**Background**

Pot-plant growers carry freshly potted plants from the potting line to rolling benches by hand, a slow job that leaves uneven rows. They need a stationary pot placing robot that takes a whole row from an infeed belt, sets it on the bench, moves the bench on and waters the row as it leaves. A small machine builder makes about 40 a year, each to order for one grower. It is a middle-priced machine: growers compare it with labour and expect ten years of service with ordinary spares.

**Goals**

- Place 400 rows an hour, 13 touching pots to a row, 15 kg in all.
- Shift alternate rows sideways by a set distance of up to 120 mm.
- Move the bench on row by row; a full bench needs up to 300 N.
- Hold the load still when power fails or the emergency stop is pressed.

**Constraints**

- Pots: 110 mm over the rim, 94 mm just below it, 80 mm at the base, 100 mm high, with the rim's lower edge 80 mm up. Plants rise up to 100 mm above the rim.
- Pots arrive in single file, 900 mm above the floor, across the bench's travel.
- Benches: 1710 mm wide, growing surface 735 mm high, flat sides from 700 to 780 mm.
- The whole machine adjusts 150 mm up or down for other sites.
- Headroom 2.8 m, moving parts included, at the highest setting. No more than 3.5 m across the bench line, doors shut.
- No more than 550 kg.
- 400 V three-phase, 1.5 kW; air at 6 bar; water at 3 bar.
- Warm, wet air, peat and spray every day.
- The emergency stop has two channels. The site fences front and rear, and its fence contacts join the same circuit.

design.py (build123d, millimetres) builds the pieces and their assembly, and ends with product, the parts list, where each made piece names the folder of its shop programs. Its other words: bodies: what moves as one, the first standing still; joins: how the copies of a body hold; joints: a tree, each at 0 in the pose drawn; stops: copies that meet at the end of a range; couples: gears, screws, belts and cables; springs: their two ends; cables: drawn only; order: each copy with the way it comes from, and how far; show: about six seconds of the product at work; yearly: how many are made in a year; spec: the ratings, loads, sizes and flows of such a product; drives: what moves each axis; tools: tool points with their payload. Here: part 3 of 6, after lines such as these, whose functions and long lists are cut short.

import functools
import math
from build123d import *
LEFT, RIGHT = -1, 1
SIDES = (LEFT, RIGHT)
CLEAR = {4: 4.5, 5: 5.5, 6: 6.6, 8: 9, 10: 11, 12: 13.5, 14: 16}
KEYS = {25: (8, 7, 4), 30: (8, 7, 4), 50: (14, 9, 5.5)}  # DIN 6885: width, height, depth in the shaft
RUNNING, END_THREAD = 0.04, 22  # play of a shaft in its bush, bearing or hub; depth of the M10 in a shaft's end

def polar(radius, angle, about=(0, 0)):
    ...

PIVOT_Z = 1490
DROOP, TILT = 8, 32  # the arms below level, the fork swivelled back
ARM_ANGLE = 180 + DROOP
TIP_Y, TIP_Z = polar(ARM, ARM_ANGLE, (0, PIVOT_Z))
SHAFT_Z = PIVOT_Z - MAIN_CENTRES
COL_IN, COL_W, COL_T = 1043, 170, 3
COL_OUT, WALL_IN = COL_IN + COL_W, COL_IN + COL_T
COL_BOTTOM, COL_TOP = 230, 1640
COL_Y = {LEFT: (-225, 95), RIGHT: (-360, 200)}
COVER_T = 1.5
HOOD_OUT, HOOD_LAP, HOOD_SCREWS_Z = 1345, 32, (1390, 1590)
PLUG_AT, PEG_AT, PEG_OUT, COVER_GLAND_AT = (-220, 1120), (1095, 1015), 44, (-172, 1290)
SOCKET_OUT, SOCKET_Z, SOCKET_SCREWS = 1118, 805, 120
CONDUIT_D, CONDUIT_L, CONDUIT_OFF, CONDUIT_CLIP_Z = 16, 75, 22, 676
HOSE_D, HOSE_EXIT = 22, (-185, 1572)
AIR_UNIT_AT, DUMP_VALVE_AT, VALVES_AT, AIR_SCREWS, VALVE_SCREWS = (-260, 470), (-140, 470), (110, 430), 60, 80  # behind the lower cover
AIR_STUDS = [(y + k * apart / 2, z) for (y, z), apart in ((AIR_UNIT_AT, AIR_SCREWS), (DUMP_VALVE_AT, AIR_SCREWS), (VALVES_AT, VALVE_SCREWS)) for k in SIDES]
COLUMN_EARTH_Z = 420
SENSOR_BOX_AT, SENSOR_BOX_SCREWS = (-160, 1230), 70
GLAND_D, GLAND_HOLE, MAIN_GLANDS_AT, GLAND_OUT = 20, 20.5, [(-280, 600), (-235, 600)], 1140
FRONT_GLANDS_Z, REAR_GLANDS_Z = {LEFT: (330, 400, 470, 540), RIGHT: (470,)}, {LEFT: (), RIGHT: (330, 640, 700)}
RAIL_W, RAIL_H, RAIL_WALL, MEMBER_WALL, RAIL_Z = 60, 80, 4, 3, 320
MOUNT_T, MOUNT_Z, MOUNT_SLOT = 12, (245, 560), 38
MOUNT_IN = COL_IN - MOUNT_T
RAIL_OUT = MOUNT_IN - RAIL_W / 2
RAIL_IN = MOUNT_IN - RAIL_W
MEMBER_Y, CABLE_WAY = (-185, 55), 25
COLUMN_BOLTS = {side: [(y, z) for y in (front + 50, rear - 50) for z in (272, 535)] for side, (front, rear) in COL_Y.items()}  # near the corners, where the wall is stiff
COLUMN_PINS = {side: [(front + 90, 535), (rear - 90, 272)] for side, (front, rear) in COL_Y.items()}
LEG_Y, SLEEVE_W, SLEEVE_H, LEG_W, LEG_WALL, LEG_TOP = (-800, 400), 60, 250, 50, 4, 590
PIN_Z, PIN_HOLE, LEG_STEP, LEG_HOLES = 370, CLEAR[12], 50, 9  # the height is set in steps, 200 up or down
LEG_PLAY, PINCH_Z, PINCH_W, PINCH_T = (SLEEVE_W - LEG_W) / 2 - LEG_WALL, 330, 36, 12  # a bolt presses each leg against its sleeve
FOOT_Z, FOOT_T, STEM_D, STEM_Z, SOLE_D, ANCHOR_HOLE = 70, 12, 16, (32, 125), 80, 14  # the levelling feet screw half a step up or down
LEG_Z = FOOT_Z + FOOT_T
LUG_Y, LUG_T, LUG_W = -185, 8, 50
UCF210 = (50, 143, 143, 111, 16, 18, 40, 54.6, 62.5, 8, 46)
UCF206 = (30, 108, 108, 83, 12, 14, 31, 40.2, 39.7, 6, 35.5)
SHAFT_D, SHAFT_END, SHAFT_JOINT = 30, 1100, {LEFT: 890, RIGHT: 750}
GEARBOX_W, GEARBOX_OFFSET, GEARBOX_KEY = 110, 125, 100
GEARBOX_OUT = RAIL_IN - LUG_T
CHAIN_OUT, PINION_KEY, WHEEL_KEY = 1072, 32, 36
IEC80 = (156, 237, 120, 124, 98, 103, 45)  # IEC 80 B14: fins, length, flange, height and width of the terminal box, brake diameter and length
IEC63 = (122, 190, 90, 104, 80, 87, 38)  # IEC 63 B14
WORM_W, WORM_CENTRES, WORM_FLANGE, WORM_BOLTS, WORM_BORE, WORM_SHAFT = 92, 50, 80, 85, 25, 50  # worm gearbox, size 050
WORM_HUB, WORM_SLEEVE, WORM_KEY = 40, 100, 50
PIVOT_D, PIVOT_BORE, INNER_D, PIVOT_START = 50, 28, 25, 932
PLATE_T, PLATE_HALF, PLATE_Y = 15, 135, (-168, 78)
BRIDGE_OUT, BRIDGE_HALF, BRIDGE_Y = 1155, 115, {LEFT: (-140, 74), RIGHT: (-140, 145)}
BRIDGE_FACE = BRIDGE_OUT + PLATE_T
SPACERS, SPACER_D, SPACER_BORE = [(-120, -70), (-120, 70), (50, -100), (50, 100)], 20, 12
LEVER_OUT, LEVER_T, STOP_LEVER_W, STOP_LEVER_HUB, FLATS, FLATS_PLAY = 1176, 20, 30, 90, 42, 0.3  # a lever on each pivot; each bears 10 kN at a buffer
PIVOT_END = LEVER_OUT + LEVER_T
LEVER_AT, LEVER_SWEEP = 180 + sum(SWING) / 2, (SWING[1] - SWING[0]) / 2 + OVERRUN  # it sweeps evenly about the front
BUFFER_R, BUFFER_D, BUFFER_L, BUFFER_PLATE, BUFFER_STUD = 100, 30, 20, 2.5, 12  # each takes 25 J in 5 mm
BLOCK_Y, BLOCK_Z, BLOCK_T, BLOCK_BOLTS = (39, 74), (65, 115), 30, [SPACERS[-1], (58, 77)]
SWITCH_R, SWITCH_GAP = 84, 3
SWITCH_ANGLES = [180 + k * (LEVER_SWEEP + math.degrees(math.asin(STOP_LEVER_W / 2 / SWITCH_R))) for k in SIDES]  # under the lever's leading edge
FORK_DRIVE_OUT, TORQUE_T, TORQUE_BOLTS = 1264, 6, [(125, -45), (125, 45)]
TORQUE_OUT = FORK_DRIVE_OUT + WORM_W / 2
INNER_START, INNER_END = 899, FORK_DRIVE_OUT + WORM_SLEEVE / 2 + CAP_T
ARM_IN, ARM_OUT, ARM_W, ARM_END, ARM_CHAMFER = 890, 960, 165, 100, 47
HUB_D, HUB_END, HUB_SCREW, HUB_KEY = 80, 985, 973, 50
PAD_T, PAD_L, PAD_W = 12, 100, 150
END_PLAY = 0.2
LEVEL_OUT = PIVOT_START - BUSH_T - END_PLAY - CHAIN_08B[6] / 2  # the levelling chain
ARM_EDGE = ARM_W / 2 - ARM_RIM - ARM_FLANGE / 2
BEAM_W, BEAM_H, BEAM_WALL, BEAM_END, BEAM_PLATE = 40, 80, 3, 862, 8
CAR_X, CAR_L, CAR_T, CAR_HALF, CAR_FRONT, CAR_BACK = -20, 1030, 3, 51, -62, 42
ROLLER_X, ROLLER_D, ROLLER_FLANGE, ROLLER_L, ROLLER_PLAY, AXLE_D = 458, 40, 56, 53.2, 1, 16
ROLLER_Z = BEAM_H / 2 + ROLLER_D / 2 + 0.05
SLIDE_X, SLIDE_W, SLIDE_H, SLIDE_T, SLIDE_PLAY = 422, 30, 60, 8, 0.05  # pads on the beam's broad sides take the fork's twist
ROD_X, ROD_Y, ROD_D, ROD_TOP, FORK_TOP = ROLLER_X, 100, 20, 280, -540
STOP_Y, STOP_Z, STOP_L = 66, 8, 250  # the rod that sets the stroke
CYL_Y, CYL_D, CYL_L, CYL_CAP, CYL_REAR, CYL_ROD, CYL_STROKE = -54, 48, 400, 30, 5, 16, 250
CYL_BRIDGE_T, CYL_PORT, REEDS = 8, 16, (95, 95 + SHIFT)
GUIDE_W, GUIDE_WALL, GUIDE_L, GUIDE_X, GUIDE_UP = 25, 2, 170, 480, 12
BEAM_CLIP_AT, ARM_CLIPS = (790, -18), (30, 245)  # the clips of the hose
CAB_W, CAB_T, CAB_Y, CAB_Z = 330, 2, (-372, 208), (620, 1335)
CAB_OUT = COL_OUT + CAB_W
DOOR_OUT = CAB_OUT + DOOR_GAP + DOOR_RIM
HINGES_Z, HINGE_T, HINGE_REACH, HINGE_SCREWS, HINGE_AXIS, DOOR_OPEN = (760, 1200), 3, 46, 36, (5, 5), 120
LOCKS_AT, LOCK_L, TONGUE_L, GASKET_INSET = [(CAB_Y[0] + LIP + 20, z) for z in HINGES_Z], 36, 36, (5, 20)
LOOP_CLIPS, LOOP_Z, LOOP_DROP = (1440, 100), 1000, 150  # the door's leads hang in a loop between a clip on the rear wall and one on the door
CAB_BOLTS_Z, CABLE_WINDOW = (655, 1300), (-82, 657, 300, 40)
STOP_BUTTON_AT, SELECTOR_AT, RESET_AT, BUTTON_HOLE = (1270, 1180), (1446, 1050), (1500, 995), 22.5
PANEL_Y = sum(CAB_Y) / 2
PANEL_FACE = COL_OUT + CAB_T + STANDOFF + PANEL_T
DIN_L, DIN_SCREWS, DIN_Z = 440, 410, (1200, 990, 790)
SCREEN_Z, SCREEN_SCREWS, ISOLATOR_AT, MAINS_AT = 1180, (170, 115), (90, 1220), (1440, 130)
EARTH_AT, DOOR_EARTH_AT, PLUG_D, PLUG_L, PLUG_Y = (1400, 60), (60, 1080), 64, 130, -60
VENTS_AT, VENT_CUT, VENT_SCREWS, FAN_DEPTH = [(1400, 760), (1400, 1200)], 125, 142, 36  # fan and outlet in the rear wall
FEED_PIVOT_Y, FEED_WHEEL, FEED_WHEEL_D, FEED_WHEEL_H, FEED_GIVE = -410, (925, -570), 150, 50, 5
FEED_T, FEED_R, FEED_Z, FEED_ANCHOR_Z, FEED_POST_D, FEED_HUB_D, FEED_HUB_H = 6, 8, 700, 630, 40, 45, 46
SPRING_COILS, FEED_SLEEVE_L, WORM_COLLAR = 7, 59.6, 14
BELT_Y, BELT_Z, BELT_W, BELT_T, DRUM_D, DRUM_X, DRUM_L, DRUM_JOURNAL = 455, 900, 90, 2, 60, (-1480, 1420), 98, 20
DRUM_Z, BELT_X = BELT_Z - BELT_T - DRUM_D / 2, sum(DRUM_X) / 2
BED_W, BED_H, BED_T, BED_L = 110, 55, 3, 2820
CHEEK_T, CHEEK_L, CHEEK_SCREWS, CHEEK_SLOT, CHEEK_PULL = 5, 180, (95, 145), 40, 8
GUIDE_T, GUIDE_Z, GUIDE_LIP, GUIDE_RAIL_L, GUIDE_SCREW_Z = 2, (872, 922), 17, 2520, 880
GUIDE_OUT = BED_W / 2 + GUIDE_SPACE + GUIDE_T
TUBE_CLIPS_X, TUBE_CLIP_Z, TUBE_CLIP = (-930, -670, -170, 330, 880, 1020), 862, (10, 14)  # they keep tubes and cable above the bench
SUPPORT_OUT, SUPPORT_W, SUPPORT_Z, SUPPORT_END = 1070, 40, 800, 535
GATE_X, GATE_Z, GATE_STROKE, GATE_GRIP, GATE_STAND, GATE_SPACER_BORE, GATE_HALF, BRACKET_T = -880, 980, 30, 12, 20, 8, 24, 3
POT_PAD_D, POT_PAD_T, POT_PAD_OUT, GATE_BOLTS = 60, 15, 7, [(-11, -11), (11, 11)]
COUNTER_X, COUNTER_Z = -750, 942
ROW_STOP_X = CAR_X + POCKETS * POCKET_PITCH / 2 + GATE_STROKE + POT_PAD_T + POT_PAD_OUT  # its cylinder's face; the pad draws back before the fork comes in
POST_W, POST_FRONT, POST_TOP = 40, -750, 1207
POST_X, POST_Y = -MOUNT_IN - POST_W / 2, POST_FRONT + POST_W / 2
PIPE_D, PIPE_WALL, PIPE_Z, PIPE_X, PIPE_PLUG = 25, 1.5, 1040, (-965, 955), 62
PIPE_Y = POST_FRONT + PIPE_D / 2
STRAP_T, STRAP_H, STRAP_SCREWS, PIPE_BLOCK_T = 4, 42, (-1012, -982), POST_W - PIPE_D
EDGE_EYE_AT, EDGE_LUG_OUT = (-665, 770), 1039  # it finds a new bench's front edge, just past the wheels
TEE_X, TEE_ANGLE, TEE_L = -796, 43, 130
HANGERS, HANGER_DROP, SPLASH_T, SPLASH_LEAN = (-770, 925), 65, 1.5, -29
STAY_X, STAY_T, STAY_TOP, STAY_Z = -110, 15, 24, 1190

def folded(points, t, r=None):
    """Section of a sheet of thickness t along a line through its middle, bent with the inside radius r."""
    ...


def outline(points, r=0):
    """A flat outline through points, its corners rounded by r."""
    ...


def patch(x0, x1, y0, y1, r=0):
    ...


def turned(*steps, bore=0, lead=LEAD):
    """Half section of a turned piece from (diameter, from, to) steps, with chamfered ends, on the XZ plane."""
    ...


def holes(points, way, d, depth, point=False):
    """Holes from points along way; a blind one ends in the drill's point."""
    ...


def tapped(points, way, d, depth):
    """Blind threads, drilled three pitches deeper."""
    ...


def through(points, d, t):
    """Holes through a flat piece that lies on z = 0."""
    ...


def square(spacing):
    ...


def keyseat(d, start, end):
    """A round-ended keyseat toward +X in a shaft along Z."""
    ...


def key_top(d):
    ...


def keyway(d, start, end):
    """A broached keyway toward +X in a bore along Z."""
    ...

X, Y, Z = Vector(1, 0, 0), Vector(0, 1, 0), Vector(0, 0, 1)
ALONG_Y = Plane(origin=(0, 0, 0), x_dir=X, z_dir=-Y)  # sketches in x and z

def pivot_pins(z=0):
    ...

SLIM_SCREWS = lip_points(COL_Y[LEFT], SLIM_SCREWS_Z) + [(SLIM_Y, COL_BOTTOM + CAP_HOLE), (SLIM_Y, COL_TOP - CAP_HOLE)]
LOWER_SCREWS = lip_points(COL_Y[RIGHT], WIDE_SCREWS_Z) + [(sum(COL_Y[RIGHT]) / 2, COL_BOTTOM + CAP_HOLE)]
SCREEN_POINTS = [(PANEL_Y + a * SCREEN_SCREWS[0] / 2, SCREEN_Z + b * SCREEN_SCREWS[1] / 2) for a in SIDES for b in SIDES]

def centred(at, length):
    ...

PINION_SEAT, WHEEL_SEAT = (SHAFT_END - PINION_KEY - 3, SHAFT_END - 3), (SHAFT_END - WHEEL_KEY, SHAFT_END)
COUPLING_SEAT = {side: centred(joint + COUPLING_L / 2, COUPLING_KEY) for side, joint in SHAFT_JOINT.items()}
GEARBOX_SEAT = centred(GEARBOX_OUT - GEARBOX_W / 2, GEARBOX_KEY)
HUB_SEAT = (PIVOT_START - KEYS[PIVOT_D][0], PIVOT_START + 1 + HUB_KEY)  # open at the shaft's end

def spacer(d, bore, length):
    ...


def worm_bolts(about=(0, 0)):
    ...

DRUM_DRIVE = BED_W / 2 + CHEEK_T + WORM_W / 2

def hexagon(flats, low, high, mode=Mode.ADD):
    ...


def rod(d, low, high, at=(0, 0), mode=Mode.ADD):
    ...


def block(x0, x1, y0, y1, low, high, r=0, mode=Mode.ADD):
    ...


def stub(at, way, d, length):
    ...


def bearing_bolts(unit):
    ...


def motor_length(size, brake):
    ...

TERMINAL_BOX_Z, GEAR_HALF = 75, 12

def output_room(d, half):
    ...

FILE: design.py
def make_main_gearbox():
    """The output turns about Z; the motor stands on the +Z face at GEARBOX_OFFSET."""
    r, half = IEC80[0] / 2, GEARBOX_W / 2
    with BuildPart() as gearbox:
        with BuildSketch(Plane.XY.offset(-half)):
            add(patch(-r, GEARBOX_OFFSET + r, -r, r, r - 18))
        extrude(amount=GEARBOX_W, dir=Z)
        fillet(gearbox.edges().filter_by(Axis.Z, reverse=True), 4)
        output_room(45, half)
        tapped([(-LUG_Y, 0, -half)], Z, 12, 22)
    return gearbox.part


def hollow_output(d, bore, length):
    with BuildPart() as sleeve:
        revolve(turned((d, -length / 2, -GEAR_HALF), (d + 16, -GEAR_HALF, GEAR_HALF), (d, GEAR_HALF, length / 2), bore=bore), Axis.Z)
        keyway(bore, -length / 2, length / 2)
    return sleeve.part


def make_main_output():
    return hollow_output(45, SHAFT_D, GEARBOX_W)


def make_worm_gearbox():
    """The output turns about Z; the worm lies along X at +Y, its motor flange toward +X."""
    half = WORM_W / 2
    with BuildPart() as gearbox:
        block(-60, 60, -60, 84, 4 - half, half - 4, 12)
        for k in SIDES:
            with BuildSketch(Plane.XY.offset(k * (half - 2) - 2)):
                RectangleRounded(96, 96, 24)
            extrude(amount=4, dir=Z)
        stub((-64, WORM_CENTRES, 0), X, 52, 64 + WORM_FLANGE)
        stub((WORM_FLANGE - 10, WORM_CENTRES, 0), X, IEC63[2], 10)
        output_room(WORM_HUB, half)
        for k in SIDES:
            holes([(*p, k * half) for p in worm_bolts()], Z * -k, 8, 14)
    return gearbox.part


def make_worm_output():
    return hollow_output(WORM_HUB, WORM_BORE, WORM_SLEEVE)


FEED_SHOULDER = WORM_W / 2 + WORM_COLLAR
FEED_KEY = 40


def make_feed_output():
    end = FEED_SHOULDER + WORM_SHAFT - END_PLAY
    with BuildPart() as shaft:
        revolve(turned((WORM_HUB, -WORM_W / 2, -GEAR_HALF), (WORM_HUB + 16, -GEAR_HALF, GEAR_HALF), (WORM_HUB, GEAR_HALF, FEED_SHOULDER), (WORM_BORE, FEED_SHOULDER, end)), Axis.Z)
        keyseat(WORM_BORE, FEED_SHOULDER + (WORM_SHAFT - FEED_KEY) / 2, FEED_SHOULDER + (WORM_SHAFT + FEED_KEY) / 2)
        tapped([(0, 0, end)], -Z, 10, END_THREAD)
    return shaft.part


def make_feed_wheel():
    r = FEED_WHEEL_D / 2 - 15
    with BuildPart() as wheel:
        revolve(Plane.XZ * outline([(WORM_BORE / 2, 0), (25, 0), (27, 19), (r - 10, 19), (r - 8, 0), (r, 0), (r, FEED_WHEEL_H), (r - 8, FEED_WHEEL_H), (r - 10, 31), (27, 31), (25, FEED_WHEEL_H), (WORM_BORE / 2, FEED_WHEEL_H)]), Axis.Z)
        keyway(WORM_BORE, 0, FEED_WHEEL_H)
    return wheel.part


def make_feed_tyre():
    with BuildPart() as tyre:
        revolve(Plane.XZ * patch(FEED_WHEEL_D / 2 - 15, FEED_WHEEL_D / 2, 0, FEED_WHEEL_H), Axis.Z)
        fillet(tyre.edges().filter_by(GeomType.CIRCLE).group_by(SortBy.RADIUS)[-1], 4)
    return tyre.part


def make_belt():
    with BuildPart() as belt:
        with BuildSketch(ALONG_Y):
            SlotCenterToCenter(DRUM_X[1] - DRUM_X[0], DRUM_D + 2 * BELT_T)
            SlotCenterToCenter(DRUM_X[1] - DRUM_X[0], DRUM_D, mode=Mode.SUBTRACT)
        extrude(amount=BELT_W / 2, both=True)
    return belt.part


# Bought parts: air and water

PISTON_ROD_L, CYL_NOSE, G18, G12 = 390, 30, 9.73, 20.96  # G1/8 ports, G1/2 at the water valve
ROD_END_L, ROD_END_W = 50, 16  # ISO 12240-4, M12 x 1.25
GATE_BODY, GATE_L, GATE_PORTS = 36, GATE_STROKE + 37, (10, GATE_STROKE + 27)  # ISO 21287, bore 20


def make_cylinder_body():
    """The rear face lies on z = 0, the rod comes out toward +Z, the ports face +X."""
    with BuildPart() as body:
        revolve(turned((CYL_D, 0, CYL_CAP), (CYL_D - 4, CYL_CAP, CYL_L - CYL_CAP), (CYL_D, CYL_L - CYL_CAP, CYL_L), (30, CYL_L, CYL_L + CYL_NOSE), lead=2), Axis.Z)
        rod(CYL_ROD + 0.1, CYL_CAP, CYL_L + CYL_NOSE, mode=Mode.SUBTRACT)
        holes([(0, 0, 0)], Z, 12, 20)
        holes([(CYL_D / 2, 0, z) for z in (CYL_PORT, CYL_L - CYL_PORT)], -X, G18, 10)
    return body.part


def make_cylinder_barrel():
    with BuildPart() as barrel:
        rod(CYL_D - 1, CYL_CAP, CYL_L - CYL_CAP)
        rod(CYL_D - 4, CYL_CAP, CYL_L - CYL_CAP, mode=Mode.SUBTRACT)
    return barrel.part


def make_reed_switch():
    with BuildPart() as switch:
        block(-CYL_D / 2 - 6, -CYL_D / 2 + 3, -6, 6, -14, 14, 1)
        rod(CYL_D - 1, -14, 14, mode=Mode.SUBTRACT)
    return switch.part


def make_piston_rod():
    """Its shoulder lies on z = 0, the thread toward +Z."""
    with BuildPart() as piston_rod:
        rod(CYL_ROD, -PISTON_ROD_L, 0)
        rod(12, 0, 22)
    return piston_rod.part


def make_rod_end():
    """The eye lies about the origin with its bore along X, the shank toward -Z."""
    with BuildPart() as end:
        stub((-6, 0, 0), X, 32, 12)
        stub((-ROD_END_W / 2, 0, 0), X, 15.4, ROD_END_W)
        rod(15.9, -ROD_END_L, -13)
        hexagon(19, -ROD_END_L, 7 - ROD_END_L)
        holes([(-ROD_END_W, 0, 0)], X, 12.05, 2 * ROD_END_W)
        holes([(0, 0, -ROD_END_L)], Z, 12, 24)
    return end.part


def make_throttle():
    """Screws in along -Z; the tube leaves toward +X."""
    with BuildPart() as elbow:
        rod(G18, -7, 0)
        hexagon(13, 0, 4)
        rod(14, 4, 18)
        rod(7, 18, 24)
        stub((0, 0, 11), X, 11, 22)
    return elbow.part


def make_gate_cylinder():
    """The front face lies on z = 0, the body behind it toward +Z, the ports toward -Y."""
    with BuildPart() as body:
        block(-GATE_BODY / 2, GATE_BODY / 2, -GATE_BODY / 2, GATE_BODY / 2, 0, GATE_L, 5)
        rod(10.1, 0, GATE_L - 8, mode=Mode.SUBTRACT)
        holes([(*p, 0) for p in GATE_BOLTS], Z, 5, 12)
        for z in GATE_PORTS:
            stub((0, -GATE_BODY / 2, z), -Y, 9, 14)  # push-in fittings
    return body.part


def make_gate_rod():
    with BuildPart() as piston_rod:
        revolve(turned((10, -POT_PAD_OUT, GATE_STROKE + 20), lead=0.5), Axis.Z)
        holes([(0, 0, -POT_PAD_OUT)], Z, 6, 12)
    return piston_rod.part


def make_pot_pad():
    """Its back lies on z = 0, its stud toward +Z."""
    with BuildPart() as pad:
        rod(POT_PAD_D, -5, 0)
        rod(6, 0, 10)
    return pad.part


def make_pad_facing():
    with BuildPart() as facing:
        rod(POT_PAD_D, -POT_PAD_T, -5)
        fillet(facing.edges().group_by(Axis.Z)[0], 4)
    return facing.part


def wall_unit(width, low, high, deep, spacing, upright=False):
    """The body of a unit that two M5 screws hold on a wall by its ears."""
    ears = [(0, k * spacing / 2) if upright else (k * spacing / 2, 0) for k in SIDES]
    block(-width / 2, width / 2, low, high, 0, deep, 4)
    block(*((-9, 9, ears[0][1] - 8, ears[1][1] + 8) if upright else (ears[0][0] - 8, ears[1][0] + 8, -9, 9)), 0, 3, 3)
    through(ears, CLEAR[5], 3)


def make_air_unit():
    with BuildPart() as unit:
        wall_unit(42, -22, 22, 52, AIR_SCREWS)
        stub((0, 22, 30), Y, 32, 48)  # regulator knob
        stub((0, -22, 30), -Y, 36, 85)  # filter bowl
        rod(40, 52, 72)  # gauge
    return unit.part


def make_dump_valve():
    with BuildPart() as unit:
        wall_unit(42, -30, 30, 52, AIR_SCREWS)
        for x in (-19, 1):
            block(x, x + 18, 30, 66, 14, 46, 2)  # a coil for each channel
        stub((0, -30, 30), -Y, 22, 45)  # silencer
        block(-12, 12, -20, 20, 52, 64, 2)  # the slide, which takes a padlock
        holes([(-12, 10, 58)], X, 6.5, 24)
    return unit.part


VALVE_ROW = (-20, 0, 20)  # shift, row stop, gate


def make_valve_block():
    with BuildPart() as unit:
        wall_unit(62, -45, 45, 22, VALVE_SCREWS)
        for x in VALVE_ROW:
            block(x - 9, x + 9, -38, 38, 22, 52, 2)
            for k in SIDES:
                block(x - 8, x + 8, *centred(k * 55, 34), 24, 54, 2)  # coils
    return unit.part


def make_sensor_box():
    with BuildPart() as unit:
        wall_unit(50, -25, 25, 18, SENSOR_BOX_SCREWS, upright=True)
        for x in (-12, 12):
            for y in (-16, 0, 16):
                rod(10, 18, 28, (x, y))
    return unit.part


def pipe_ring(d, width):
    """A band round the spray pipe, which lies along X."""
    stub((-width / 2, 0, 0), X, d, width)


def pipe_bore():
    holes([(-50, 0, 0)], X, PIPE_D, 100)


NOZZLE_DROP, NOZZLE_CAP = 55, 22


def make_nozzle():
    with BuildPart() as body:
        pipe_ring(38, 22)
        block(-8, 8, -27, 27, -5, 7, 2)  # hinge and screw lugs
        rod(9, 7, 14, (0, -21))
        rod(23, -NOZZLE_DROP, -14)
        rod(18, -NOZZLE_DROP - 12, -NOZZLE_DROP)
        block(-11, 11, -3, 3, -NOZZLE_DROP - 8, -NOZZLE_DROP - 4)  # bayonet lugs
        stub((0, 0, -35), -Y, 25, 27)  # anti-drip valve
        pipe_bore()
        rod(6, -NOZZLE_DROP - 12, 0, mode=Mode.SUBTRACT)
    return body.part


def make_nozzle_cap():
    with BuildPart() as nozzle_cap:
        rod(26, -NOZZLE_DROP - NOZZLE_CAP + 5, -NOZZLE_DROP)
        rod(12, -NOZZLE_DROP - NOZZLE_CAP, -NOZZLE_DROP)
        block(-17, 17, -2, 2, -NOZZLE_DROP - NOZZLE_CAP + 5, -NOZZLE_DROP)  # wings
        rod(18, -NOZZLE_DROP - 12, -NOZZLE_DROP, mode=Mode.SUBTRACT)
        block(-11, 11, -3, 3, -NOZZLE_DROP - 8, -NOZZLE_DROP - 4, mode=Mode.SUBTRACT)
        rod(2, -NOZZLE_DROP - NOZZLE_CAP, -NOZZLE_DROP, mode=Mode.SUBTRACT)
    return nozzle_cap.part


TEE_WAY = Vector(-math.sin(math.radians(TEE_ANGLE)), 0, -math.cos(math.radians(TEE_ANGLE)))
TEE_ROOT = Vector(0, 0, -10)


def make_saddle_tee():
    with BuildPart() as tee:
        pipe_ring(33, 30)
        stub(TEE_ROOT, TEE_WAY, PIPE_D, TEE_L)
        stub(TEE_ROOT + TEE_WAY * 60, TEE_WAY, 34, 12)  # union
        stub(TEE_ROOT + TEE_WAY * 72, TEE_WAY, 30, 36)
        stub(TEE_ROOT + TEE_WAY * TEE_L, TEE_WAY, G12, 12)
        pipe_bore()
        holes([TEE_ROOT], TEE_WAY, 13, TEE_L + 12)
    return tee.part


VALVE_L = 70


def make_water_valve():
    """The outlet lies on z = 0, the hose tail toward +Z, the coil toward +X."""
    with BuildPart() as valve:
        hexagon(30, 0, 14)
        rod(36, 14, VALVE_L - 14)
        hexagon(30, VALVE_L - 14, VALVE_L)
        rod(25, VALVE_L, VALVE_L + 16)  # the nut that clamps the hose
        rod(13, VALVE_L, VALVE_L + 25)
        stub((0, 0, VALVE_L / 2), X, 44, 28)
        block(28, 66, -15, 15, VALVE_L / 2 - 16, VALVE_L / 2 + 16, 3)
        rod(G12, 0, 14, mode=Mode.SUBTRACT)
        rod(10, 0, VALVE_L + 25, mode=Mode.SUBTRACT)
    return valve.part


def make_pipe_hanger():
    with BuildPart() as hanger:
        pipe_ring(33, 20)
        block(-8, 8, -24, 24, -3, 3, 2)
        rod(10, -HANGER_DROP, -14)
        block(-6, 6, -8, 8, -HANGER_DROP - 9, 16 - HANGER_DROP, 2)
        pipe_bore()
        holes([(-6, 0, -HANGER_DROP)], X, 6, 12)
    return hanger.part


HOSE_CLIP = (HOSE_D, 24)


def clip_eye(d, reach):
    return Vector(0, reach, d / 2 + 1.5)


def make_hose_clip(d, reach):
    """Its screw hole lies about the origin, the hose along X at +Y."""
    with BuildPart() as clip:
        block(-8, 8, -7, reach, 0, 1)
        stub(clip_eye(d, reach) - X * 8, X, d + 3, 16)
        holes([clip_eye(d, reach) - X * 8], X, d + 0.6, 16)
        through([(0, 0)], CLEAR[5], 1)
    return clip.part


def make_conduit():
    return spacer(CONDUIT_D, CONDUIT_D - 3, CONDUIT_L)


def make_conduit_clip():
    """It stands on z = 0, the conduit along Y."""
    with BuildPart() as clip:
        block(-12, 12, -7, 7, 0, CONDUIT_OFF + 5, 2)
        holes([(0, -7, CONDUIT_OFF)], Y, CONDUIT_D, 14)
        holes([(0, 0, 4)], Z, 11, CONDUIT_OFF + 5)
        through([(0, 0)], CLEAR[5], 4)
    return clip.part


def make_mains_plug():
    with BuildPart() as plug:
        revolve(turned((30, 0, 25), (PLUG_D - 10, 25, 85), (PLUG_D, 85, 95), (56, 95, PLUG_L), lead=3), Axis.Z)
        rod(50, 100, PLUG_L, mode=Mode.SUBTRACT)
        for k in range(5):
            rod(5, 100, PLUG_L - 2, polar(13.25, 72 * k))
    return plug.part


def square_plug(width, wall):
    with BuildPart() as plug:
        block(-width / 2, width / 2, -width / 2, width / 2, 0, 4, 2 * wall)
        inner = width / 2 - wall
        block(-inner, inner, -inner, inner, -14, 0, wall)
        block(3 - inner, inner - 3, 3 - inner, inner - 3, -14, 0, 2, Mode.SUBTRACT)
    return plug.part


def make_tube_plug():
    return square_plug(POST_W, MEMBER_WALL)


def make_leg_plug():
    return square_plug(LEG_W, LEG_WALL)


def snap_sleeve(hole, bore, length, flange):
    """Its flange stands on z = 0, its barb catches behind the far wall."""
    barb = -length - 0.1
    with BuildPart() as sleeve:
        revolve(turned((hole + 0.7, barb - 3, barb), (hole - 0.1, barb, 0), (flange, 0, 2), bore=bore, lead=0.5), Axis.Z)
    return sleeve.part


def make_cable_sleeve():
    return snap_sleeve(CABLE_WAY, CABLE_WAY - 3, WALL_IN - RAIL_IN, CABLE_WAY + 11)


def make_guide_liner():
    return snap_sleeve(GUIDE_W - 5, GUIDE_W - 8, GUIDE_L + CYL_BRIDGE_T, GUIDE_W - 1)


def grommet(hole, bore, wall, straight=0):
    """In a wall from z = 0, its bead behind; straight draws it out to a slot."""
    shape = lambda d: SlotCenterToCenter(straight, d) if straight else Circle(d / 2)
    with BuildPart() as ring:
        for d, low, high, mode in [(hole + 4, -1.5, 0, Mode.ADD), (hole, 0, wall, Mode.ADD), (hole + 1.5, wall, wall + 2.5, Mode.ADD), (bore, -2, wall + 3, Mode.SUBTRACT)]:
            with BuildSketch(Plane.XY.offset(low)):
                shape(d)
            extrude(amount=high - low, mode=mode)
    return ring.part


def make_hose_grommet():
    return grommet(HOSE_D + 6, HOSE_D, COL_T)


def make_bracket_grommet():
    return grommet(25, 19, BRACKET_T)


def make_window_grommet():
    return grommet(CABLE_WINDOW[3], CABLE_WINDOW[3] - 4, CAB_T, CABLE_WINDOW[2] - CABLE_WINDOW[3])


LEAF_END, LEAF_HALF, KNUCKLE = -HINGE_REACH - 10, HINGE_SCREWS / 2 + 10, 12


def make_door_hinge():
    """The leaf on the rear wall (y = 0), with the pin, the outer knuckles and their stop lugs."""
    with BuildPart() as leaf:
        block(LEAF_END, -1, 0, HINGE_T, -LEAF_HALF, LEAF_HALF)
        for low, high in ((-LEAF_HALF, -KNUCKLE), (KNUCKLE, LEAF_HALF)):
            block(-2, HINGE_AXIS[0], 0, HINGE_T, low, high)
            rod(10, low, high, HINGE_AXIS)
            extrude(Pos(*HINGE_AXIS, low) * Rot(0, 0, DOOR_OPEN) * patch(HINGE_T - HINGE_AXIS[0], 4, -14, 0), amount=high - low, dir=Z)
        rod(5, -LEAF_HALF, LEAF_HALF, HINGE_AXIS)
        holes([(-HINGE_REACH, 0, k * HINGE_SCREWS / 2) for k in SIDES], Y, CLEAR[5], HINGE_T)
    return leaf.part


def make_hinge_leaf():
    """The leaf on the door (x = 0), with the middle knuckle."""
    half = KNUCKLE - 0.1
    with BuildPart() as leaf:
        block(0, HINGE_T, LEAF_END, -1, -LEAF_HALF, LEAF_HALF)
        block(0, HINGE_T, -2, HINGE_AXIS[1], -half, half)
        rod(10, -half, half, HINGE_AXIS)
        rod(5.1, -half, half, HINGE_AXIS, Mode.SUBTRACT)
        holes([(0, -HINGE_REACH, k * HINGE_SCREWS / 2) for k in SIDES], X, CLEAR[5], HINGE_T)
    return leaf.part


TONGUE_W, TONGUE_T, TONGUE_Z, TONGUE_RAMP, LOCK_SQUARE = 18, 4, -LOCK_L - 0.2, (8, 3.2), 8


def make_door_lock():
    """Its flange stands on the door at z = 0."""
    with BuildPart() as housing:
        revolve(turned((22, -LOCK_L, 0), (28, 0, 5)), Axis.Z)
        through([(0, 0)], 17.2, 5)
        rod(12.1, -LOCK_L, 0, mode=Mode.SUBTRACT)
    return housing.part


def make_lock_insert():
    half = LOCK_SQUARE / 2
    with BuildPart() as insert:
        revolve(turned((12, TONGUE_Z, -0.9), (17, -0.9, 4), lead=0.3), Axis.Z)
        block(-half, half, -half, half, TONGUE_Z - TONGUE_T + 0.2, TONGUE_Z)
        block(-1, 1, -7, 7, 1, 4, mode=Mode.SUBTRACT)  # for the key
        holes([(0, 0, TONGUE_Z - TONGUE_T)], Z, 5, 10)
    return insert.part


def make_lock_tongue():
    """Cranked to bear on the cabinet's lip from behind, toward -X; its ramps draw the door onto the gasket."""
    low, high, half = TONGUE_Z - TONGUE_T / 2, CAB_OUT - CAB_T - DOOR_OUT - TONGUE_T / 2, LOCK_SQUARE / 2 + 0.05
    with BuildPart() as tongue:
        extrude(ALONG_Y * folded([(10, low), (-TONGUE_L / 2, low), (-TONGUE_L / 2, high), (-TONGUE_L, high)], TONGUE_T, 1.5), amount=TONGUE_W / 2, both=True)
        for k in SIDES:
            edge, face = k * TONGUE_W / 2, high + TONGUE_T / 2
            extrude(Plane.YZ.offset(-TONGUE_L) * outline([(edge, face), (edge - k * TONGUE_RAMP[0], face), (edge, face - TONGUE_RAMP[1])]), amount=TONGUE_L / 2 - TONGUE_T, dir=X, mode=Mode.SUBTRACT)
        block(-half, half, -half, half, TONGUE_Z - TONGUE_T, TONGUE_Z, mode=Mode.SUBTRACT)
    return tongue.part


# Bought parts: electrics

SWITCH_TIP, CAM_TIP, EYE_TIP, SENSOR_L = LEVER_OUT - SWITCH_GAP - BRIDGE_OUT, INNER_END - SWITCH_GAP - TORQUE_OUT, 8, 35
SOCKET_W, SOCKET_H, SOCKET_D = 70, 150, 48
DIN_W, DIN_H, DIN_T = 35, 7.5, 1  # top-hat rail, IEC 60715
# On the rails: rail, middle from the panel's middle, width, height, depth
SWITCHGEAR = {
    "Main breaker": (0, -168, 54, 85, 70), "Socket breaker": (0, -120, 36, 85, 70), "Power supply": (0, -76, 40, 125, 113),
    "PLC": (0, 8, 110, 100, 75), "Safety relay": (0, 80, 22.5, 100, 115), "First contactor": (0, 120, 45, 77, 86), "Second contactor": (0, 168, 45, 77, 86),
    "Swing inverter": (1, -155, 72, 143, 138), "Fork inverter": (1, -73, 72, 143, 118), "Feed inverter": (1, 9, 72, 143, 118), "Belt inverter": (1, 91, 72, 143, 118),
    "Braking resistor": (1, 165, 40, 160, 60), "Terminal row": (2, 0, 360, 56, 46)}


def make_sensor(tip):
    """An M12 barrel: its nut seats on z = 0, it looks toward -Z."""
    with BuildPart() as sensor:
        rod(12, -tip, SENSOR_L - 8)
        hexagon(17, 0, 4)
        rod(8, SENSOR_L - 8, SENSOR_L)
    return sensor.part


def make_gland():
    with BuildPart() as gland:
        rod(GLAND_D, -10, 0)
        hexagon(24, 0, 6)
        rod(21, 6, 10)
        hexagon(24, 10, 20)
        revolve(Plane.XZ * outline([(0, 20), (12, 20), (9, 27), (0, 27)]), Axis.Z)
        rod(13.5, -10, 27, mode=Mode.SUBTRACT)
    return gland.part


def make_gland_nut():
    with BuildPart() as nut:
        hexagon(26, 0, 6)
        through([(0, 0)], GLAND_D, 6)
    return nut.part


def make_blanking_plug():
    with BuildPart() as plug:
        revolve(turned((GLAND_D, -10, 0), (36, 0, 5), lead=1.5), Axis.Z)
        hexagon(8, 1, 5, Mode.SUBTRACT)
    return plug.part


def make_socket_box():
    with BuildPart() as box:
        block(-SOCKET_W / 2, SOCKET_W / 2, -SOCKET_H / 2, SOCKET_H / 2, 0, SOCKET_D, 7)
        chamfer(box.edges().group_by(Axis.Z)[-1], 4)
        block(-SOCKET_W, SOCKET_W, -0.75, 0.75, 20, SOCKET_D, mode=Mode.SUBTRACT)  # seam between the two outlets
        stub((0, -SOCKET_H / 2, CONDUIT_OFF), -Y, 22, 22)  # outlet gland
        holes([(0, k * SOCKET_SCREWS / 2, 0) for k in SIDES], Z, 5, 12)
    return box.part


def make_socket_lid():
    with BuildPart() as lid:
        block(-27, 27, -30, 30, 0, 4, 4)
        chamfer(lid.edges().group_by(Axis.Z)[-1], 1.5)
    return lid.part


def make_button_body():
    """Collar on the panel at z = 0, with the 22 mm thread and the contact blocks behind."""
    with BuildPart() as body:
        rod(22, -16, 0)
        revolve(turned((29.5, 0, 11)), Axis.Z)
        rod(16, 3, 11, mode=Mode.SUBTRACT)
        block(-7, 7, -8, 8, -47, -16, 1)
    return body.part


def make_button_nut():
    return spacer(29, 22, 6)


def make_stop_head():
    with BuildPart() as head:
        revolve(Plane.XZ * outline([(0, 3), (8, 3), (8, 11), (14, 11), (14, 30), (23, 33), (23, 46), (18, 52), (0, 54)]), Axis.Z)
    return head.part


def make_stop_disc():
    return spacer(90, BUTTON_HOLE, 1)


def make_selector_knob():
    with BuildPart() as knob:
        rod(16, 3, 11)
        block(-20, 20, -20, 30, 11, 14, 4)
        block(-4, 4, -14, 14, 14, 28, 2)
    return knob.part


def make_reset_cap():
    with BuildPart() as button:
        revolve(turned((16, 3, 11), (22, 11, 15)), Axis.Z)
    return button.part


def make_isolator_handle():
    with BuildPart() as handle:
        rod(16, 3, 11)
        block(-33, 33, -33, 33, 11, 15, 5)
        rod(54, 15, 26)
        block(-6, 6, -27, 27, 26, 42, 3)
    return handle.part

def make_touch_panel():
    w, h = SCREEN_SCREWS[0] / 2 + 15, SCREEN_SCREWS[1] / 2 + 15
    with BuildPart() as panel:
        block(-w, w, -h, h, 0, 30, 8)
        block(-77, 77, -44, 44, 28.5, 30, mode=Mode.SUBTRACT)
        holes([(y - PANEL_Y, z - SCREEN_Z, 0) for y, z in SCREEN_POINTS], Z, 5, 12)
    return panel.part


def vent(depth):
    """A grille outside the wall, on a duct through the cut-out."""
    half, duct = VENT_SCREWS / 2 + 8, VENT_CUT / 2 - 0.5
    with BuildPart(mode=Mode.PRIVATE) as grille:
        block(-half, half, -half, half, 0, 14, 5)
        block(-duct, duct, -duct, duct, -depth, 0, 4)
        rod(VENT_CUT - 6, -depth, 11, mode=Mode.SUBTRACT)
        for k in range(-4, 5):
            block(-duct, duct, 12 * k - 3.5, 12 * k + 3.5, 11, 14, mode=Mode.SUBTRACT)
        holes([(*p, 0) for p in square(VENT_SCREWS)], Z, 5, 12)
    return grille.part


def make_outlet_filter():
    return vent(12)


def make_filter_fan():
    with BuildPart() as fan:
        add(vent(FAN_DEPTH))
        rod(34, -FAN_DEPTH, -12)  # the motor, on four struts
        block(-VENT_CUT / 2 + 2, VENT_CUT / 2 - 2, -2, 2, -FAN_DEPTH, 4 - FAN_DEPTH)
        block(-2, 2, -VENT_CUT / 2 + 2, VENT_CUT / 2 - 2, -FAN_DEPTH, 4 - FAN_DEPTH)
    return fan.part


def make_din_rail():
    half, crown = DIN_W / 2, 13.5
    with BuildPart() as rail:
        section = [(-half, DIN_H), (DIN_T - crown, DIN_H), (DIN_T - crown, DIN_T), (crown - DIN_T, DIN_T), (crown - DIN_T, DIN_H), (half, DIN_H), (half, DIN_H - DIN_T), (crown, DIN_H - DIN_T), (crown, 0), (-crown, 0), (-crown, DIN_H - DIN_T), (-half, DIN_H - DIN_T)]
        extrude(Plane.YZ * outline(section), amount=DIN_L / 2, both=True)
        through([(k * DIN_SCREWS / 2, 0) for k in SIDES], CLEAR[5], DIN_T)
    return rail.part


def make_switchgear(name):
    """A housing with its foot round the rail, a step for the terminals above and below, and a window in front."""
    (_, _, width, high, deep), barb = SWITCHGEAR[name], DIN_W / 2 - 0.6
    with BuildPart() as device:
        block(-width / 2, width / 2, -high / 2, high / 2, 3, 0.7 * deep)
        block(-width / 2, width / 2, -0.3 * high, 0.3 * high, 0.7 * deep, deep)
        block(4 - width / 2, width / 2 - 4, 0, 0.2 * high, deep - 1, deep, mode=Mode.SUBTRACT)
        block(-width, width, -DIN_W / 2, DIN_W / 2, DIN_H - DIN_T, DIN_H, mode=Mode.SUBTRACT)
        extrude(Plane.YZ * outline([(-barb, DIN_H), (-barb, 6), (-barb - 1.4, 3), (barb + 1.4, 3), (barb, 6), (barb, DIN_H)]), amount=width, both=True, mode=Mode.SUBTRACT)
        for k in SIDES:  # the two catches spring
            block(-width, width, k * (DIN_W / 2 + 2.7) - 1, k * (DIN_W / 2 + 2.7) + 1, 0, 24, mode=Mode.SUBTRACT)
            block(-width, width, k * (DIN_W / 2 - 0.5) - 0.5, k * (DIN_W / 2 - 0.5) + 0.5, DIN_H, 24, mode=Mode.SUBTRACT)
    return device.part


# Where every copy stands. Where a piece is on both sides, the left copies come first.

def frame(origin, z, x=None):
    return Location(Plane(origin=origin, z_dir=z, x_dir=x))


def axial(side, out, y=0, z=0, turn=0, way=1):
    """On an axis across the bench: Z points outward (way -1: inward), X at the angle turn."""
    return frame((side * out, y, z), X * side * way, (0, *polar(1, turn)))


def upright(side, out, t, y=0, z=0):
    """A plate of thickness t that lies from out outward, drawn in y and z."""
    return frame((out if side == RIGHT else -out - t, y, z), X, Y)


def radial(place, r, z):
    """A set screw in a hub, its top at the radius r."""
    return place * frame((r, 0, z), X, Z)


def keyed(shaft, d, z):
    """A key in its seat."""
    return radial(shaft, d / 2 - KEYS[d][2], z)


def both(place):
    return [place(side) for side in SIDES]


def facing(place, points, z=0):
    return [place * Pos(x, y, z) for x, y in points]


def behind(screws, stack):
    """The nuts of screws that pass through a stack of that thickness."""
    return [place * frame((0, 0, -stack), -Z) for place in screws]


def middle(span):
    return sum(span) / 2


BEAM = Pos(0, TIP_Y, TIP_Z) * Rot(TILT, 0, 0)
CAR = BEAM * Pos(CAR_X, 0, 0)
CYLINDER = BEAM * frame((CYL_REAR, CYL_Y, 0), -X, -Y)
UP = 90  # the keyways of the cross shaft and the pivots
PIVOT = {side: axial(side, 0, 0, PIVOT_Z, UP) for side in SIDES}
CROSS = {side: axial(side, 0, 0, SHAFT_Z, UP) for side in SIDES}
INNER = axial(RIGHT, 0, 0, PIVOT_Z, ARM_ANGLE)
JOURNAL = {side: axial(side, 0, TIP_Y, TIP_Z, DROOP) for side in SIDES}
ARMS = {side: axial(side, 0, 0, PIVOT_Z, ARM_ANGLE) for side in SIDES}
FEED = {side: Pos(side * RAIL_OUT, FEED_PIVOT_Y, 0) for side in SIDES}
FEED_SHAFT = {side: Pos(side * FEED_WHEEL[0], FEED_WHEEL[1], FEED_Z - WORM_W / 2) for side in SIDES}
DRUM = [frame((x, BELT_Y, DRUM_Z), Y, Z) for x in DRUM_X]
BED = Pos(BELT_X, BELT_Y, 0)
PIPE = Pos(0, PIPE_Y, PIPE_Z)
MAIN_DRIVE = frame((GEARBOX_OUT - GEARBOX_W / 2, 0, SHAFT_Z), -X, -Y)
FORK_DRIVE = frame((FORK_DRIVE_OUT, 0, PIVOT_Z), -X, -Y)
BELT_DRIVE = frame((DRUM_X[1], BELT_Y + DRUM_DRIVE, DRUM_Z), -Y, -Z)
FEED_DRIVE = {side: FEED_SHAFT[side] * frame((0, 0, 0), Z * -side, X * side) for side in SIDES}
WORM_MOTOR = frame((WORM_FLANGE, WORM_CENTRES, 0), X, Z)
MAIN_MOTOR = MAIN_DRIVE * Pos(GEARBOX_OFFSET, 0, GEARBOX_W / 2)
ENCODERS = [motor * Pos(0, 0, motor_length(size, True) - 3) for motor, size in ((MAIN_MOTOR, IEC80), (FORK_DRIVE * WORM_MOTOR, IEC63))]

SHAFT_BEARINGS = both(lambda side: axial(side, MOUNT_IN, 0, SHAFT_Z, UP, -1))
WALL_BEARINGS = both(lambda side: axial(side, COL_IN, 0, PIVOT_Z, UP, -1))
BRIDGE_BEARINGS = both(lambda side: axial(side, BRIDGE_OUT, 0, PIVOT_Z, UP, -1))
TIP_BEARINGS = both(lambda side: axial(side, ARM_OUT + PAD_T, TIP_Y, TIP_Z, DROOP + 90))
TIP_RINGS = both(lambda side: JOURNAL[side] * Pos(0, 0, ARM_OUT + PAD_T))
CHEEKS = [frame((x, BELT_Y + k * BED_W / 2, DRUM_Z), Y * k, X * -end) for end, x in zip(SIDES, DRUM_X) for k in SIDES]  # the last carries the drive
DRUM_BEARINGS = [cheek * Pos(0, 0, CHEEK_T) * Rot(0, 0, 90) for cheek in CHEEKS[:3]]
PINIONS = both(lambda side: axial(side, CHAIN_OUT, 0, SHAFT_Z, UP))
WHEELS = both(lambda side: axial(side, CHAIN_OUT, 0, PIVOT_Z, UP))
INNER_SPROCKET = axial(RIGHT, LEVEL_OUT, 0, PIVOT_Z, ARM_ANGLE, -1)
JOURNAL_SPROCKET = JOURNAL[RIGHT] * Pos(0, 0, LEVEL_OUT)
STOP_LEVERS = both(lambda side: upright(side, LEVER_OUT, LEVER_T, 0, PIVOT_Z) * Rot(0, 0, LEVER_AT))
BUFFERS = [lever * frame((BUFFER_R, k * STOP_LEVER_W / 2, LEVER_T / 2), Y * k) for lever in STOP_LEVERS for k in SIDES]
SWITCH_LEVER = axial(RIGHT, INNER_END, 0, PIVOT_Z, TILT / 2)
LEGS = [(side, y, end) for side in SIDES for y, end in zip(LEG_Y, SIDES)]
PINCHES = [frame((side * RAIL_OUT, y + end * SLEEVE_W / 2, PINCH_Z), Y * end, X) for side, y, end in LEGS]
ARM_COVER_FACE = {side: ARMS[side] * Pos(0, 0, ARM_IN) * Rot(180, 0, 0) for side in SIDES}
HOSE_CLIPS = [ARM_COVER_FACE[RIGHT] * Pos(u, -ARM_EDGE, 0) * Rot(0, 0, 180) for u in ARM_CLIPS] + [BEAM * frame((BEAM_CLIP_AT[0], BEAM_W / 2, BEAM_CLIP_AT[1]), Y, -X)]
ROLLERS = [CAR * Rot(0, turn, 0) * Pos(k * ROLLER_X, 0, ROLLER_Z) * Location(ALONG_Y) for turn in (0, 180) for k in SIDES]
CLAMPS = both(lambda side: CAR * Pos(side * ROD_X, 0, 0))
SLIDES = [CAR * frame((side * SLIDE_X, 0, 0), Y * k, X) for k in SIDES for side in SIDES]  # the front ones first
SLIDE_FACE = BEAM_W / 2 + SLIDE_PLAY
STOP_LINE = BEAM * frame((0, STOP_Y, STOP_Z), -X, Y)  # Z counts toward the left
SLIM_FACE = frame((-COL_OUT, 0, 0), -X, -Y)
DOOR_FACE = upright(RIGHT, DOOR_OUT, 0)
RAILS = [upright(RIGHT, PANEL_FACE, 0, PANEL_Y, z) for z in DIN_Z]
STOP_BUTTON, SELECTOR, RESET = (frame((x, CAB_Y[0] - disc, z), -Y, X) for (x, z), disc in ((STOP_BUTTON_AT, 1), (SELECTOR_AT, 0), (RESET_AT, 0)))
VENTS = [frame((x, CAB_Y[1], z), Y, X) for x, z in VENTS_AT]
ISOLATOR = DOOR_FACE * Pos(*ISOLATOR_AT)
LOCKS = facing(DOOR_FACE, LOCKS_AT)
DOOR_CLIPS = [frame((LOOP_CLIPS[0], CAB_Y[1] - CAB_T, LOOP_Z), -Y, -Z), frame((DOOR_OUT - CAB_T, LOOP_CLIPS[1], LOOP_Z), -X, Z)]
SOCKET = frame((-SOCKET_OUT, COL_Y[LEFT][0], SOCKET_Z), -Y, X)
GLANDS = [frame((side * GLAND_OUT, y, z), way, X) for side in SIDES for y, way, heights in zip(COL_Y[side], (-Y, Y), (FRONT_GLANDS_Z[side], REAR_GLANDS_Z[side])) for z in heights]
GLANDS += [axial(RIGHT, COL_IN, *p, way=-1) for p in MAIN_GLANDS_AT]
COVER_GLAND = axial(LEFT, COL_OUT + COVER_T, *COVER_GLAND_AT)
CONDUIT_CLIP = frame((-SOCKET_OUT, COL_Y[LEFT][0], CONDUIT_CLIP_Z), -Y, X)
CONDUIT = SOCKET * frame((0, -SOCKET_H / 2 - 22, CONDUIT_OFF), -Y)
PEG = frame((PEG_AT[0], COL_Y[RIGHT][0], PEG_AT[1]), -Y, X)
COLUMN_EARTHS = both(lambda side: frame((side * GLAND_OUT, COL_Y[side][1], COLUMN_EARTH_Z), Y, X))
MAINS_GLAND = frame((*MAINS_AT, CAB_Z[0]), -Z, X)
MAINS_PLUG = frame((MAINS_AT[0], PLUG_Y, PLUG_D / 2), -Y, X)
BLANKING_PLUG = axial(RIGHT, COL_IN, *PLUG_AT, way=-1)
AIR_UNIT, DUMP_VALVE, VALVES = (upright(RIGHT, WALL_IN, 0, *p) for p in (AIR_UNIT_AT, DUMP_VALVE_AT, VALVES_AT))
SENSOR_BOX = frame((-WALL_IN, *SENSOR_BOX_AT), -X, -Y)
WALL_UNITS = facing(SENSOR_BOX, [(0, k * SENSOR_BOX_SCREWS / 2) for k in SIDES]) + facing(upright(RIGHT, WALL_IN, 0), AIR_STUDS)
GATE_FACE = BELT_Y - GUIDE_OUT - GATE_STAND - BRACKET_T
GATE, ROW_STOP = frame((GATE_X, GATE_FACE, GATE_Z), -Y, X), frame((ROW_STOP_X, BELT_Y, GATE_Z), X, -Y)
POT_PADS = [GATE * Pos(0, 0, -POT_PAD_OUT), ROW_STOP * Pos(0, 0, -POT_PAD_OUT - GATE_STROKE)]
COUNTER = frame((COUNTER_X, GATE_FACE, COUNTER_Z), -Y, X)
TUBE_CLIPS = [BED * frame((x, -BED_W / 2, TUBE_CLIP_Z), -Y, -X) for x in TUBE_CLIPS_X]
EDGE_EYE = axial(LEFT, EDGE_LUG_OUT + STRAP_T, *EDGE_EYE_AT)
SWITCHES = [axial(LEFT, BRIDGE_OUT, *polar(SWITCH_R, a, (0, PIVOT_Z)), way=-1) for a in SWITCH_ANGLES]
THROTTLES = [CYLINDER * frame((CYL_D / 2, 0, z), X, way) for z, way in ((CYL_PORT, -Z), (CYL_L - CYL_PORT, -Z))]
WATER_VALVE = PIPE * frame(Vector(TEE_X, 0, 0) + TEE_ROOT + TEE_WAY * TEE_L, TEE_WAY, Y.cross(TEE_WAY))
HANGER_AT = [PIPE * Pos(x, 0, 0) for x in HANGERS]
SPLASH_AT = [place * Pos(-6 - SPLASH_T, 0, -HANGER_DROP) * Rot(lean, 0, 0) * Location(Plane.YZ) for place, lean in zip(HANGER_AT, (0, SPLASH_LEAN))]
STAY_LUG = Vector(POST_X + POST_W / 2 + 22, PIPE_Y, STAY_Z)
STAY_EYE = Vector(STAY_X, PIPE_Y, PIPE_Z + STAY_TOP + 14)
TURNBUCKLE = frame(STAY_LUG, -Y, STAY_EYE - STAY_LUG)


def grubs(bearings, unit, length):
    return [radial(place, unit[0] / 2 + length, unit[10]) for place in bearings]


def flange_bolts(bearings, unit):
    return [p for place in bearings for p in facing(place, bearing_bolts(unit), unit[5])]


def column_caps(side):
    turn = Rot(0, 0, 0 if side == RIGHT else 180)
    return [Pos(side * COL_IN, middle(COL_Y[side]), z) * turn * Rot(flip, 0, 0) for z, flip in ((COL_TOP - COL_T, 0), (COL_BOTTOM + COL_T, 180))]


def bed_screws(points, face, sides=SIDES):
    return [frame((BELT_X + x, BELT_Y + k * (BED_W / 2 + face), z), Y * k) for k in sides for x, z in points]


def rail_screws(xs, face, sides=SIDES):
    return bed_screws([(x, GUIDE_SCREW_Z) for x in xs], face, sides)


RAIL_FACE = GUIDE_OUT - BED_W / 2


PLACES = {
    # Base
    "Side rail": both(lambda side: Pos(side * RAIL_OUT, 0, RAIL_Z)),
    "Cross member": [Pos(0, y, RAIL_Z) for y in MEMBER_Y],
    "Leg sleeve": [Pos(side * RAIL_OUT, y, COL_BOTTOM) * Rot(0, 0, 90 - 90 * end) for side, y, end in LEGS],
    "Pinch pad": PINCHES,
    "Pinch bolt": [place * Pos(0, 0, 30 - LEG_WALL - 2 * LEG_PLAY) for place in PINCHES],
    "Pinch nut": [place * Pos(0, 0, PINCH_T) for place in PINCHES],
    "Left mounting plate": [upright(LEFT, MOUNT_IN, MOUNT_T)],
    "Right mounting plate": [upright(RIGHT, MOUNT_IN, MOUNT_T)],
    "Torque lug": [upright(RIGHT, GEARBOX_OUT, LUG_T, LUG_Y, SHAFT_Z)],
    "Leg": [Pos(side * RAIL_OUT, y - end * LEG_PLAY, LEG_Z) for side, y, end in LEGS],
    "Foot": [Pos(side * RAIL_OUT, y - end * LEG_PLAY, FOOT_Z) for side, y, end in LEGS],
    "Levelling foot": [frame((side * RAIL_OUT, y - end * LEG_PLAY, 0), Z, X * side) for side, y, end in LEGS],
    "Foot nut": [frame((side * RAIL_OUT, y - end * LEG_PLAY, FOOT_Z), -Z) for side, y, end in LEGS],
    "Leg bolt": [axial(side, RAIL_OUT + SLEEVE_W / 2, y - end * LEG_PLAY / 2, PIN_Z) for side, y, end in LEGS],  # a pin: its nut is only run up
    "Leg nut": [axial(side, RAIL_OUT - SLEEVE_W / 2, y - end * LEG_PLAY / 2, PIN_Z, way=-1) for side, y, end in LEGS],
    "Leg plug": [Pos(side * RAIL_OUT, y - end * LEG_PLAY, LEG_TOP) for side, y, end in LEGS],
    "Cable sleeve": [axial(side, WALL_IN, y, RAIL_Z) for side in SIDES for y in MEMBER_Y],
    # Cross shaft
    "Cross shaft": [CROSS[RIGHT]],
    "Left stub": [CROSS[LEFT]],
    "Drive shaft": [CROSS[RIGHT]],
    "Shaft coupling": both(lambda side: CROSS[side] * Pos(0, 0, SHAFT_JOINT[side])),
    "Coupling key": both(lambda side: keyed(CROSS[side], SHAFT_D, middle(COUPLING_SEAT[side]))),
    "Coupling screw": both(lambda side: radial(CROSS[side], key_top(SHAFT_D) + 20, middle(COUPLING_SEAT[side]))),  # sunk
    "Gearbox key": [keyed(CROSS[RIGHT], SHAFT_D, middle(GEARBOX_SEAT))],
    "Main gearbox": [MAIN_DRIVE],
    "Main motor": [MAIN_MOTOR],
    "Main encoder": ENCODERS[:1],
    "Main output": [CROSS[RIGHT] * Pos(0, 0, GEARBOX_OUT - GEARBOX_W / 2)],
    "Torque bolt": [axial(RIGHT, RAIL_IN, LUG_Y, SHAFT_Z)],
    "Shaft bearing": SHAFT_BEARINGS,
    "Shaft bearing ring": SHAFT_BEARINGS,
    "Shaft grub screw": grubs(SHAFT_BEARINGS, UCF206, 6),
    "Shaft bearing bolt": flange_bolts(SHAFT_BEARINGS, UCF206),
    "Pinion key": both(lambda side: keyed(CROSS[side], SHAFT_D, middle(PINION_SEAT))),
    "Pinion": PINIONS,
    "Pinion bush": PINIONS,
    "Main chain": both(lambda side: frame((side * CHAIN_OUT, 0, SHAFT_Z), X, Z)),
    # Columns
    "Slim column": [Pos(-COL_IN, 0, 0)],
    "Wide column": [Pos(COL_IN, 0, 0)],
    "Slim cap": column_caps(LEFT),
    "Wide cap": column_caps(RIGHT),
    "Long support": [Pos(-SUPPORT_OUT, COL_Y[LEFT][1], SUPPORT_Z)],
    "Short support": [Pos(SUPPORT_OUT, COL_Y[RIGHT][1], SUPPORT_Z)],
    "Saddle": both(lambda side: Pos(side * SUPPORT_OUT, BELT_Y, 0)),
    "Column bolt": [axial(side, WALL_IN, *p) for side in SIDES for p in COLUMN_BOLTS[side]],
    "Column pin": [axial(side, WALL_IN, *p) for side in SIDES for p in COLUMN_PINS[side]],
    "Louvred cover": [SLIM_FACE],
    "Slim cover screw": facing(SLIM_FACE, [(-y, z) for y, z in SLIM_SCREWS], COVER_T),
    "Lower cover": [upright(RIGHT, COL_OUT, COVER_T)],
    "Lower cover screw": facing(upright(RIGHT, COL_OUT, COVER_T), LOWER_SCREWS, COVER_T),
    "Drive hood": [Pos(0, 0, 0)],
    "Hood screw": [frame((COL_OUT - HOOD_LAP / 2 - 4, y + k * COVER_T, z), Y * k) for k, y in zip(SIDES, COL_Y[RIGHT]) for z in HOOD_SCREWS_Z],
    # Pivots
    "Bearing plate": both(lambda side: upright(side, WALL_IN, PLATE_T, 0, PIVOT_Z)),
    "Wall bearing": WALL_BEARINGS,
    "Wall bearing ring": WALL_BEARINGS,
    "Wall grub screw": grubs(WALL_BEARINGS, UCF210, 8),
    "Wall bearing bolt": flange_bolts(WALL_BEARINGS, UCF210),
    "Wall pin": [axial(side, COL_IN - UCF210[5], *p, way=-1) for side in SIDES for p in pivot_pins(PIVOT_Z)],
    "Left bridge": [upright(LEFT, BRIDGE_OUT, PLATE_T, 0, PIVOT_Z)],
    "Right bridge": [upright(RIGHT, BRIDGE_OUT, PLATE_T, 0, PIVOT_Z)],
    "Bridge bearing": BRIDGE_BEARINGS,
    "Bridge bearing ring": BRIDGE_BEARINGS,
    "Bridge grub screw": grubs(BRIDGE_BEARINGS, UCF210, 8),
    "Bridge bearing bolt": flange_bolts(BRIDGE_BEARINGS, UCF210),
    "Bridge pin": [axial(side, BRIDGE_OUT - UCF210[5], *p, way=-1) for side in SIDES for p in pivot_pins(PIVOT_Z)],
    "Bridge spacer": [axial(side, WALL_IN + PLATE_T, y, PIVOT_Z + z) for side in SIDES for y, z in SPACERS],
    "Bridge bolt": [axial(side, BRIDGE_FACE, y, PIVOT_Z + z) for side in SIDES for y, z in SPACERS[:2]],
    "Stop block": [frame((side * (BRIDGE_FACE + BLOCK_T / 2) - k * BLOCK_T / 2, 0, PIVOT_Z), X * k, Y) for side in SIDES for k in SIDES],
    **{name: [axial(side, BRIDGE_FACE + BLOCK_T, y, PIVOT_Z + k * z) for side in SIDES for k in SIDES] for name, (y, z) in zip(("Block bolt", "Block screw"), BLOCK_BOLTS)},
    "Proximity switch": SWITCHES,
    "Buffer": BUFFERS,
    "Buffer stud": BUFFERS,
    "Left pivot shaft": [PIVOT[LEFT]],
    "Hollow pivot shaft": [PIVOT[RIGHT]],
    "Pivot bush": [axial(RIGHT, PIVOT_START, 0, PIVOT_Z, way=-1), axial(RIGHT, PIVOT_END, 0, PIVOT_Z)],
    "Hub key": both(lambda side: keyed(PIVOT[side], PIVOT_D, HUB_SEAT[1] - HUB_KEY / 2)),
    "Hub screw": both(lambda side: radial(PIVOT[side], key_top(PIVOT_D) + 12, HUB_SCREW)),
    "Wheel key": both(lambda side: keyed(PIVOT[side], PIVOT_D, middle(WHEEL_SEAT))),
    "Chain wheel": WHEELS,
    "Wheel bush": WHEELS,
    "Stop lever": STOP_LEVERS,
    "Lever screw": both(lambda side: radial(PIVOT[side], FLATS / 2 + 20, LEVER_OUT + LEVER_T / 2)),
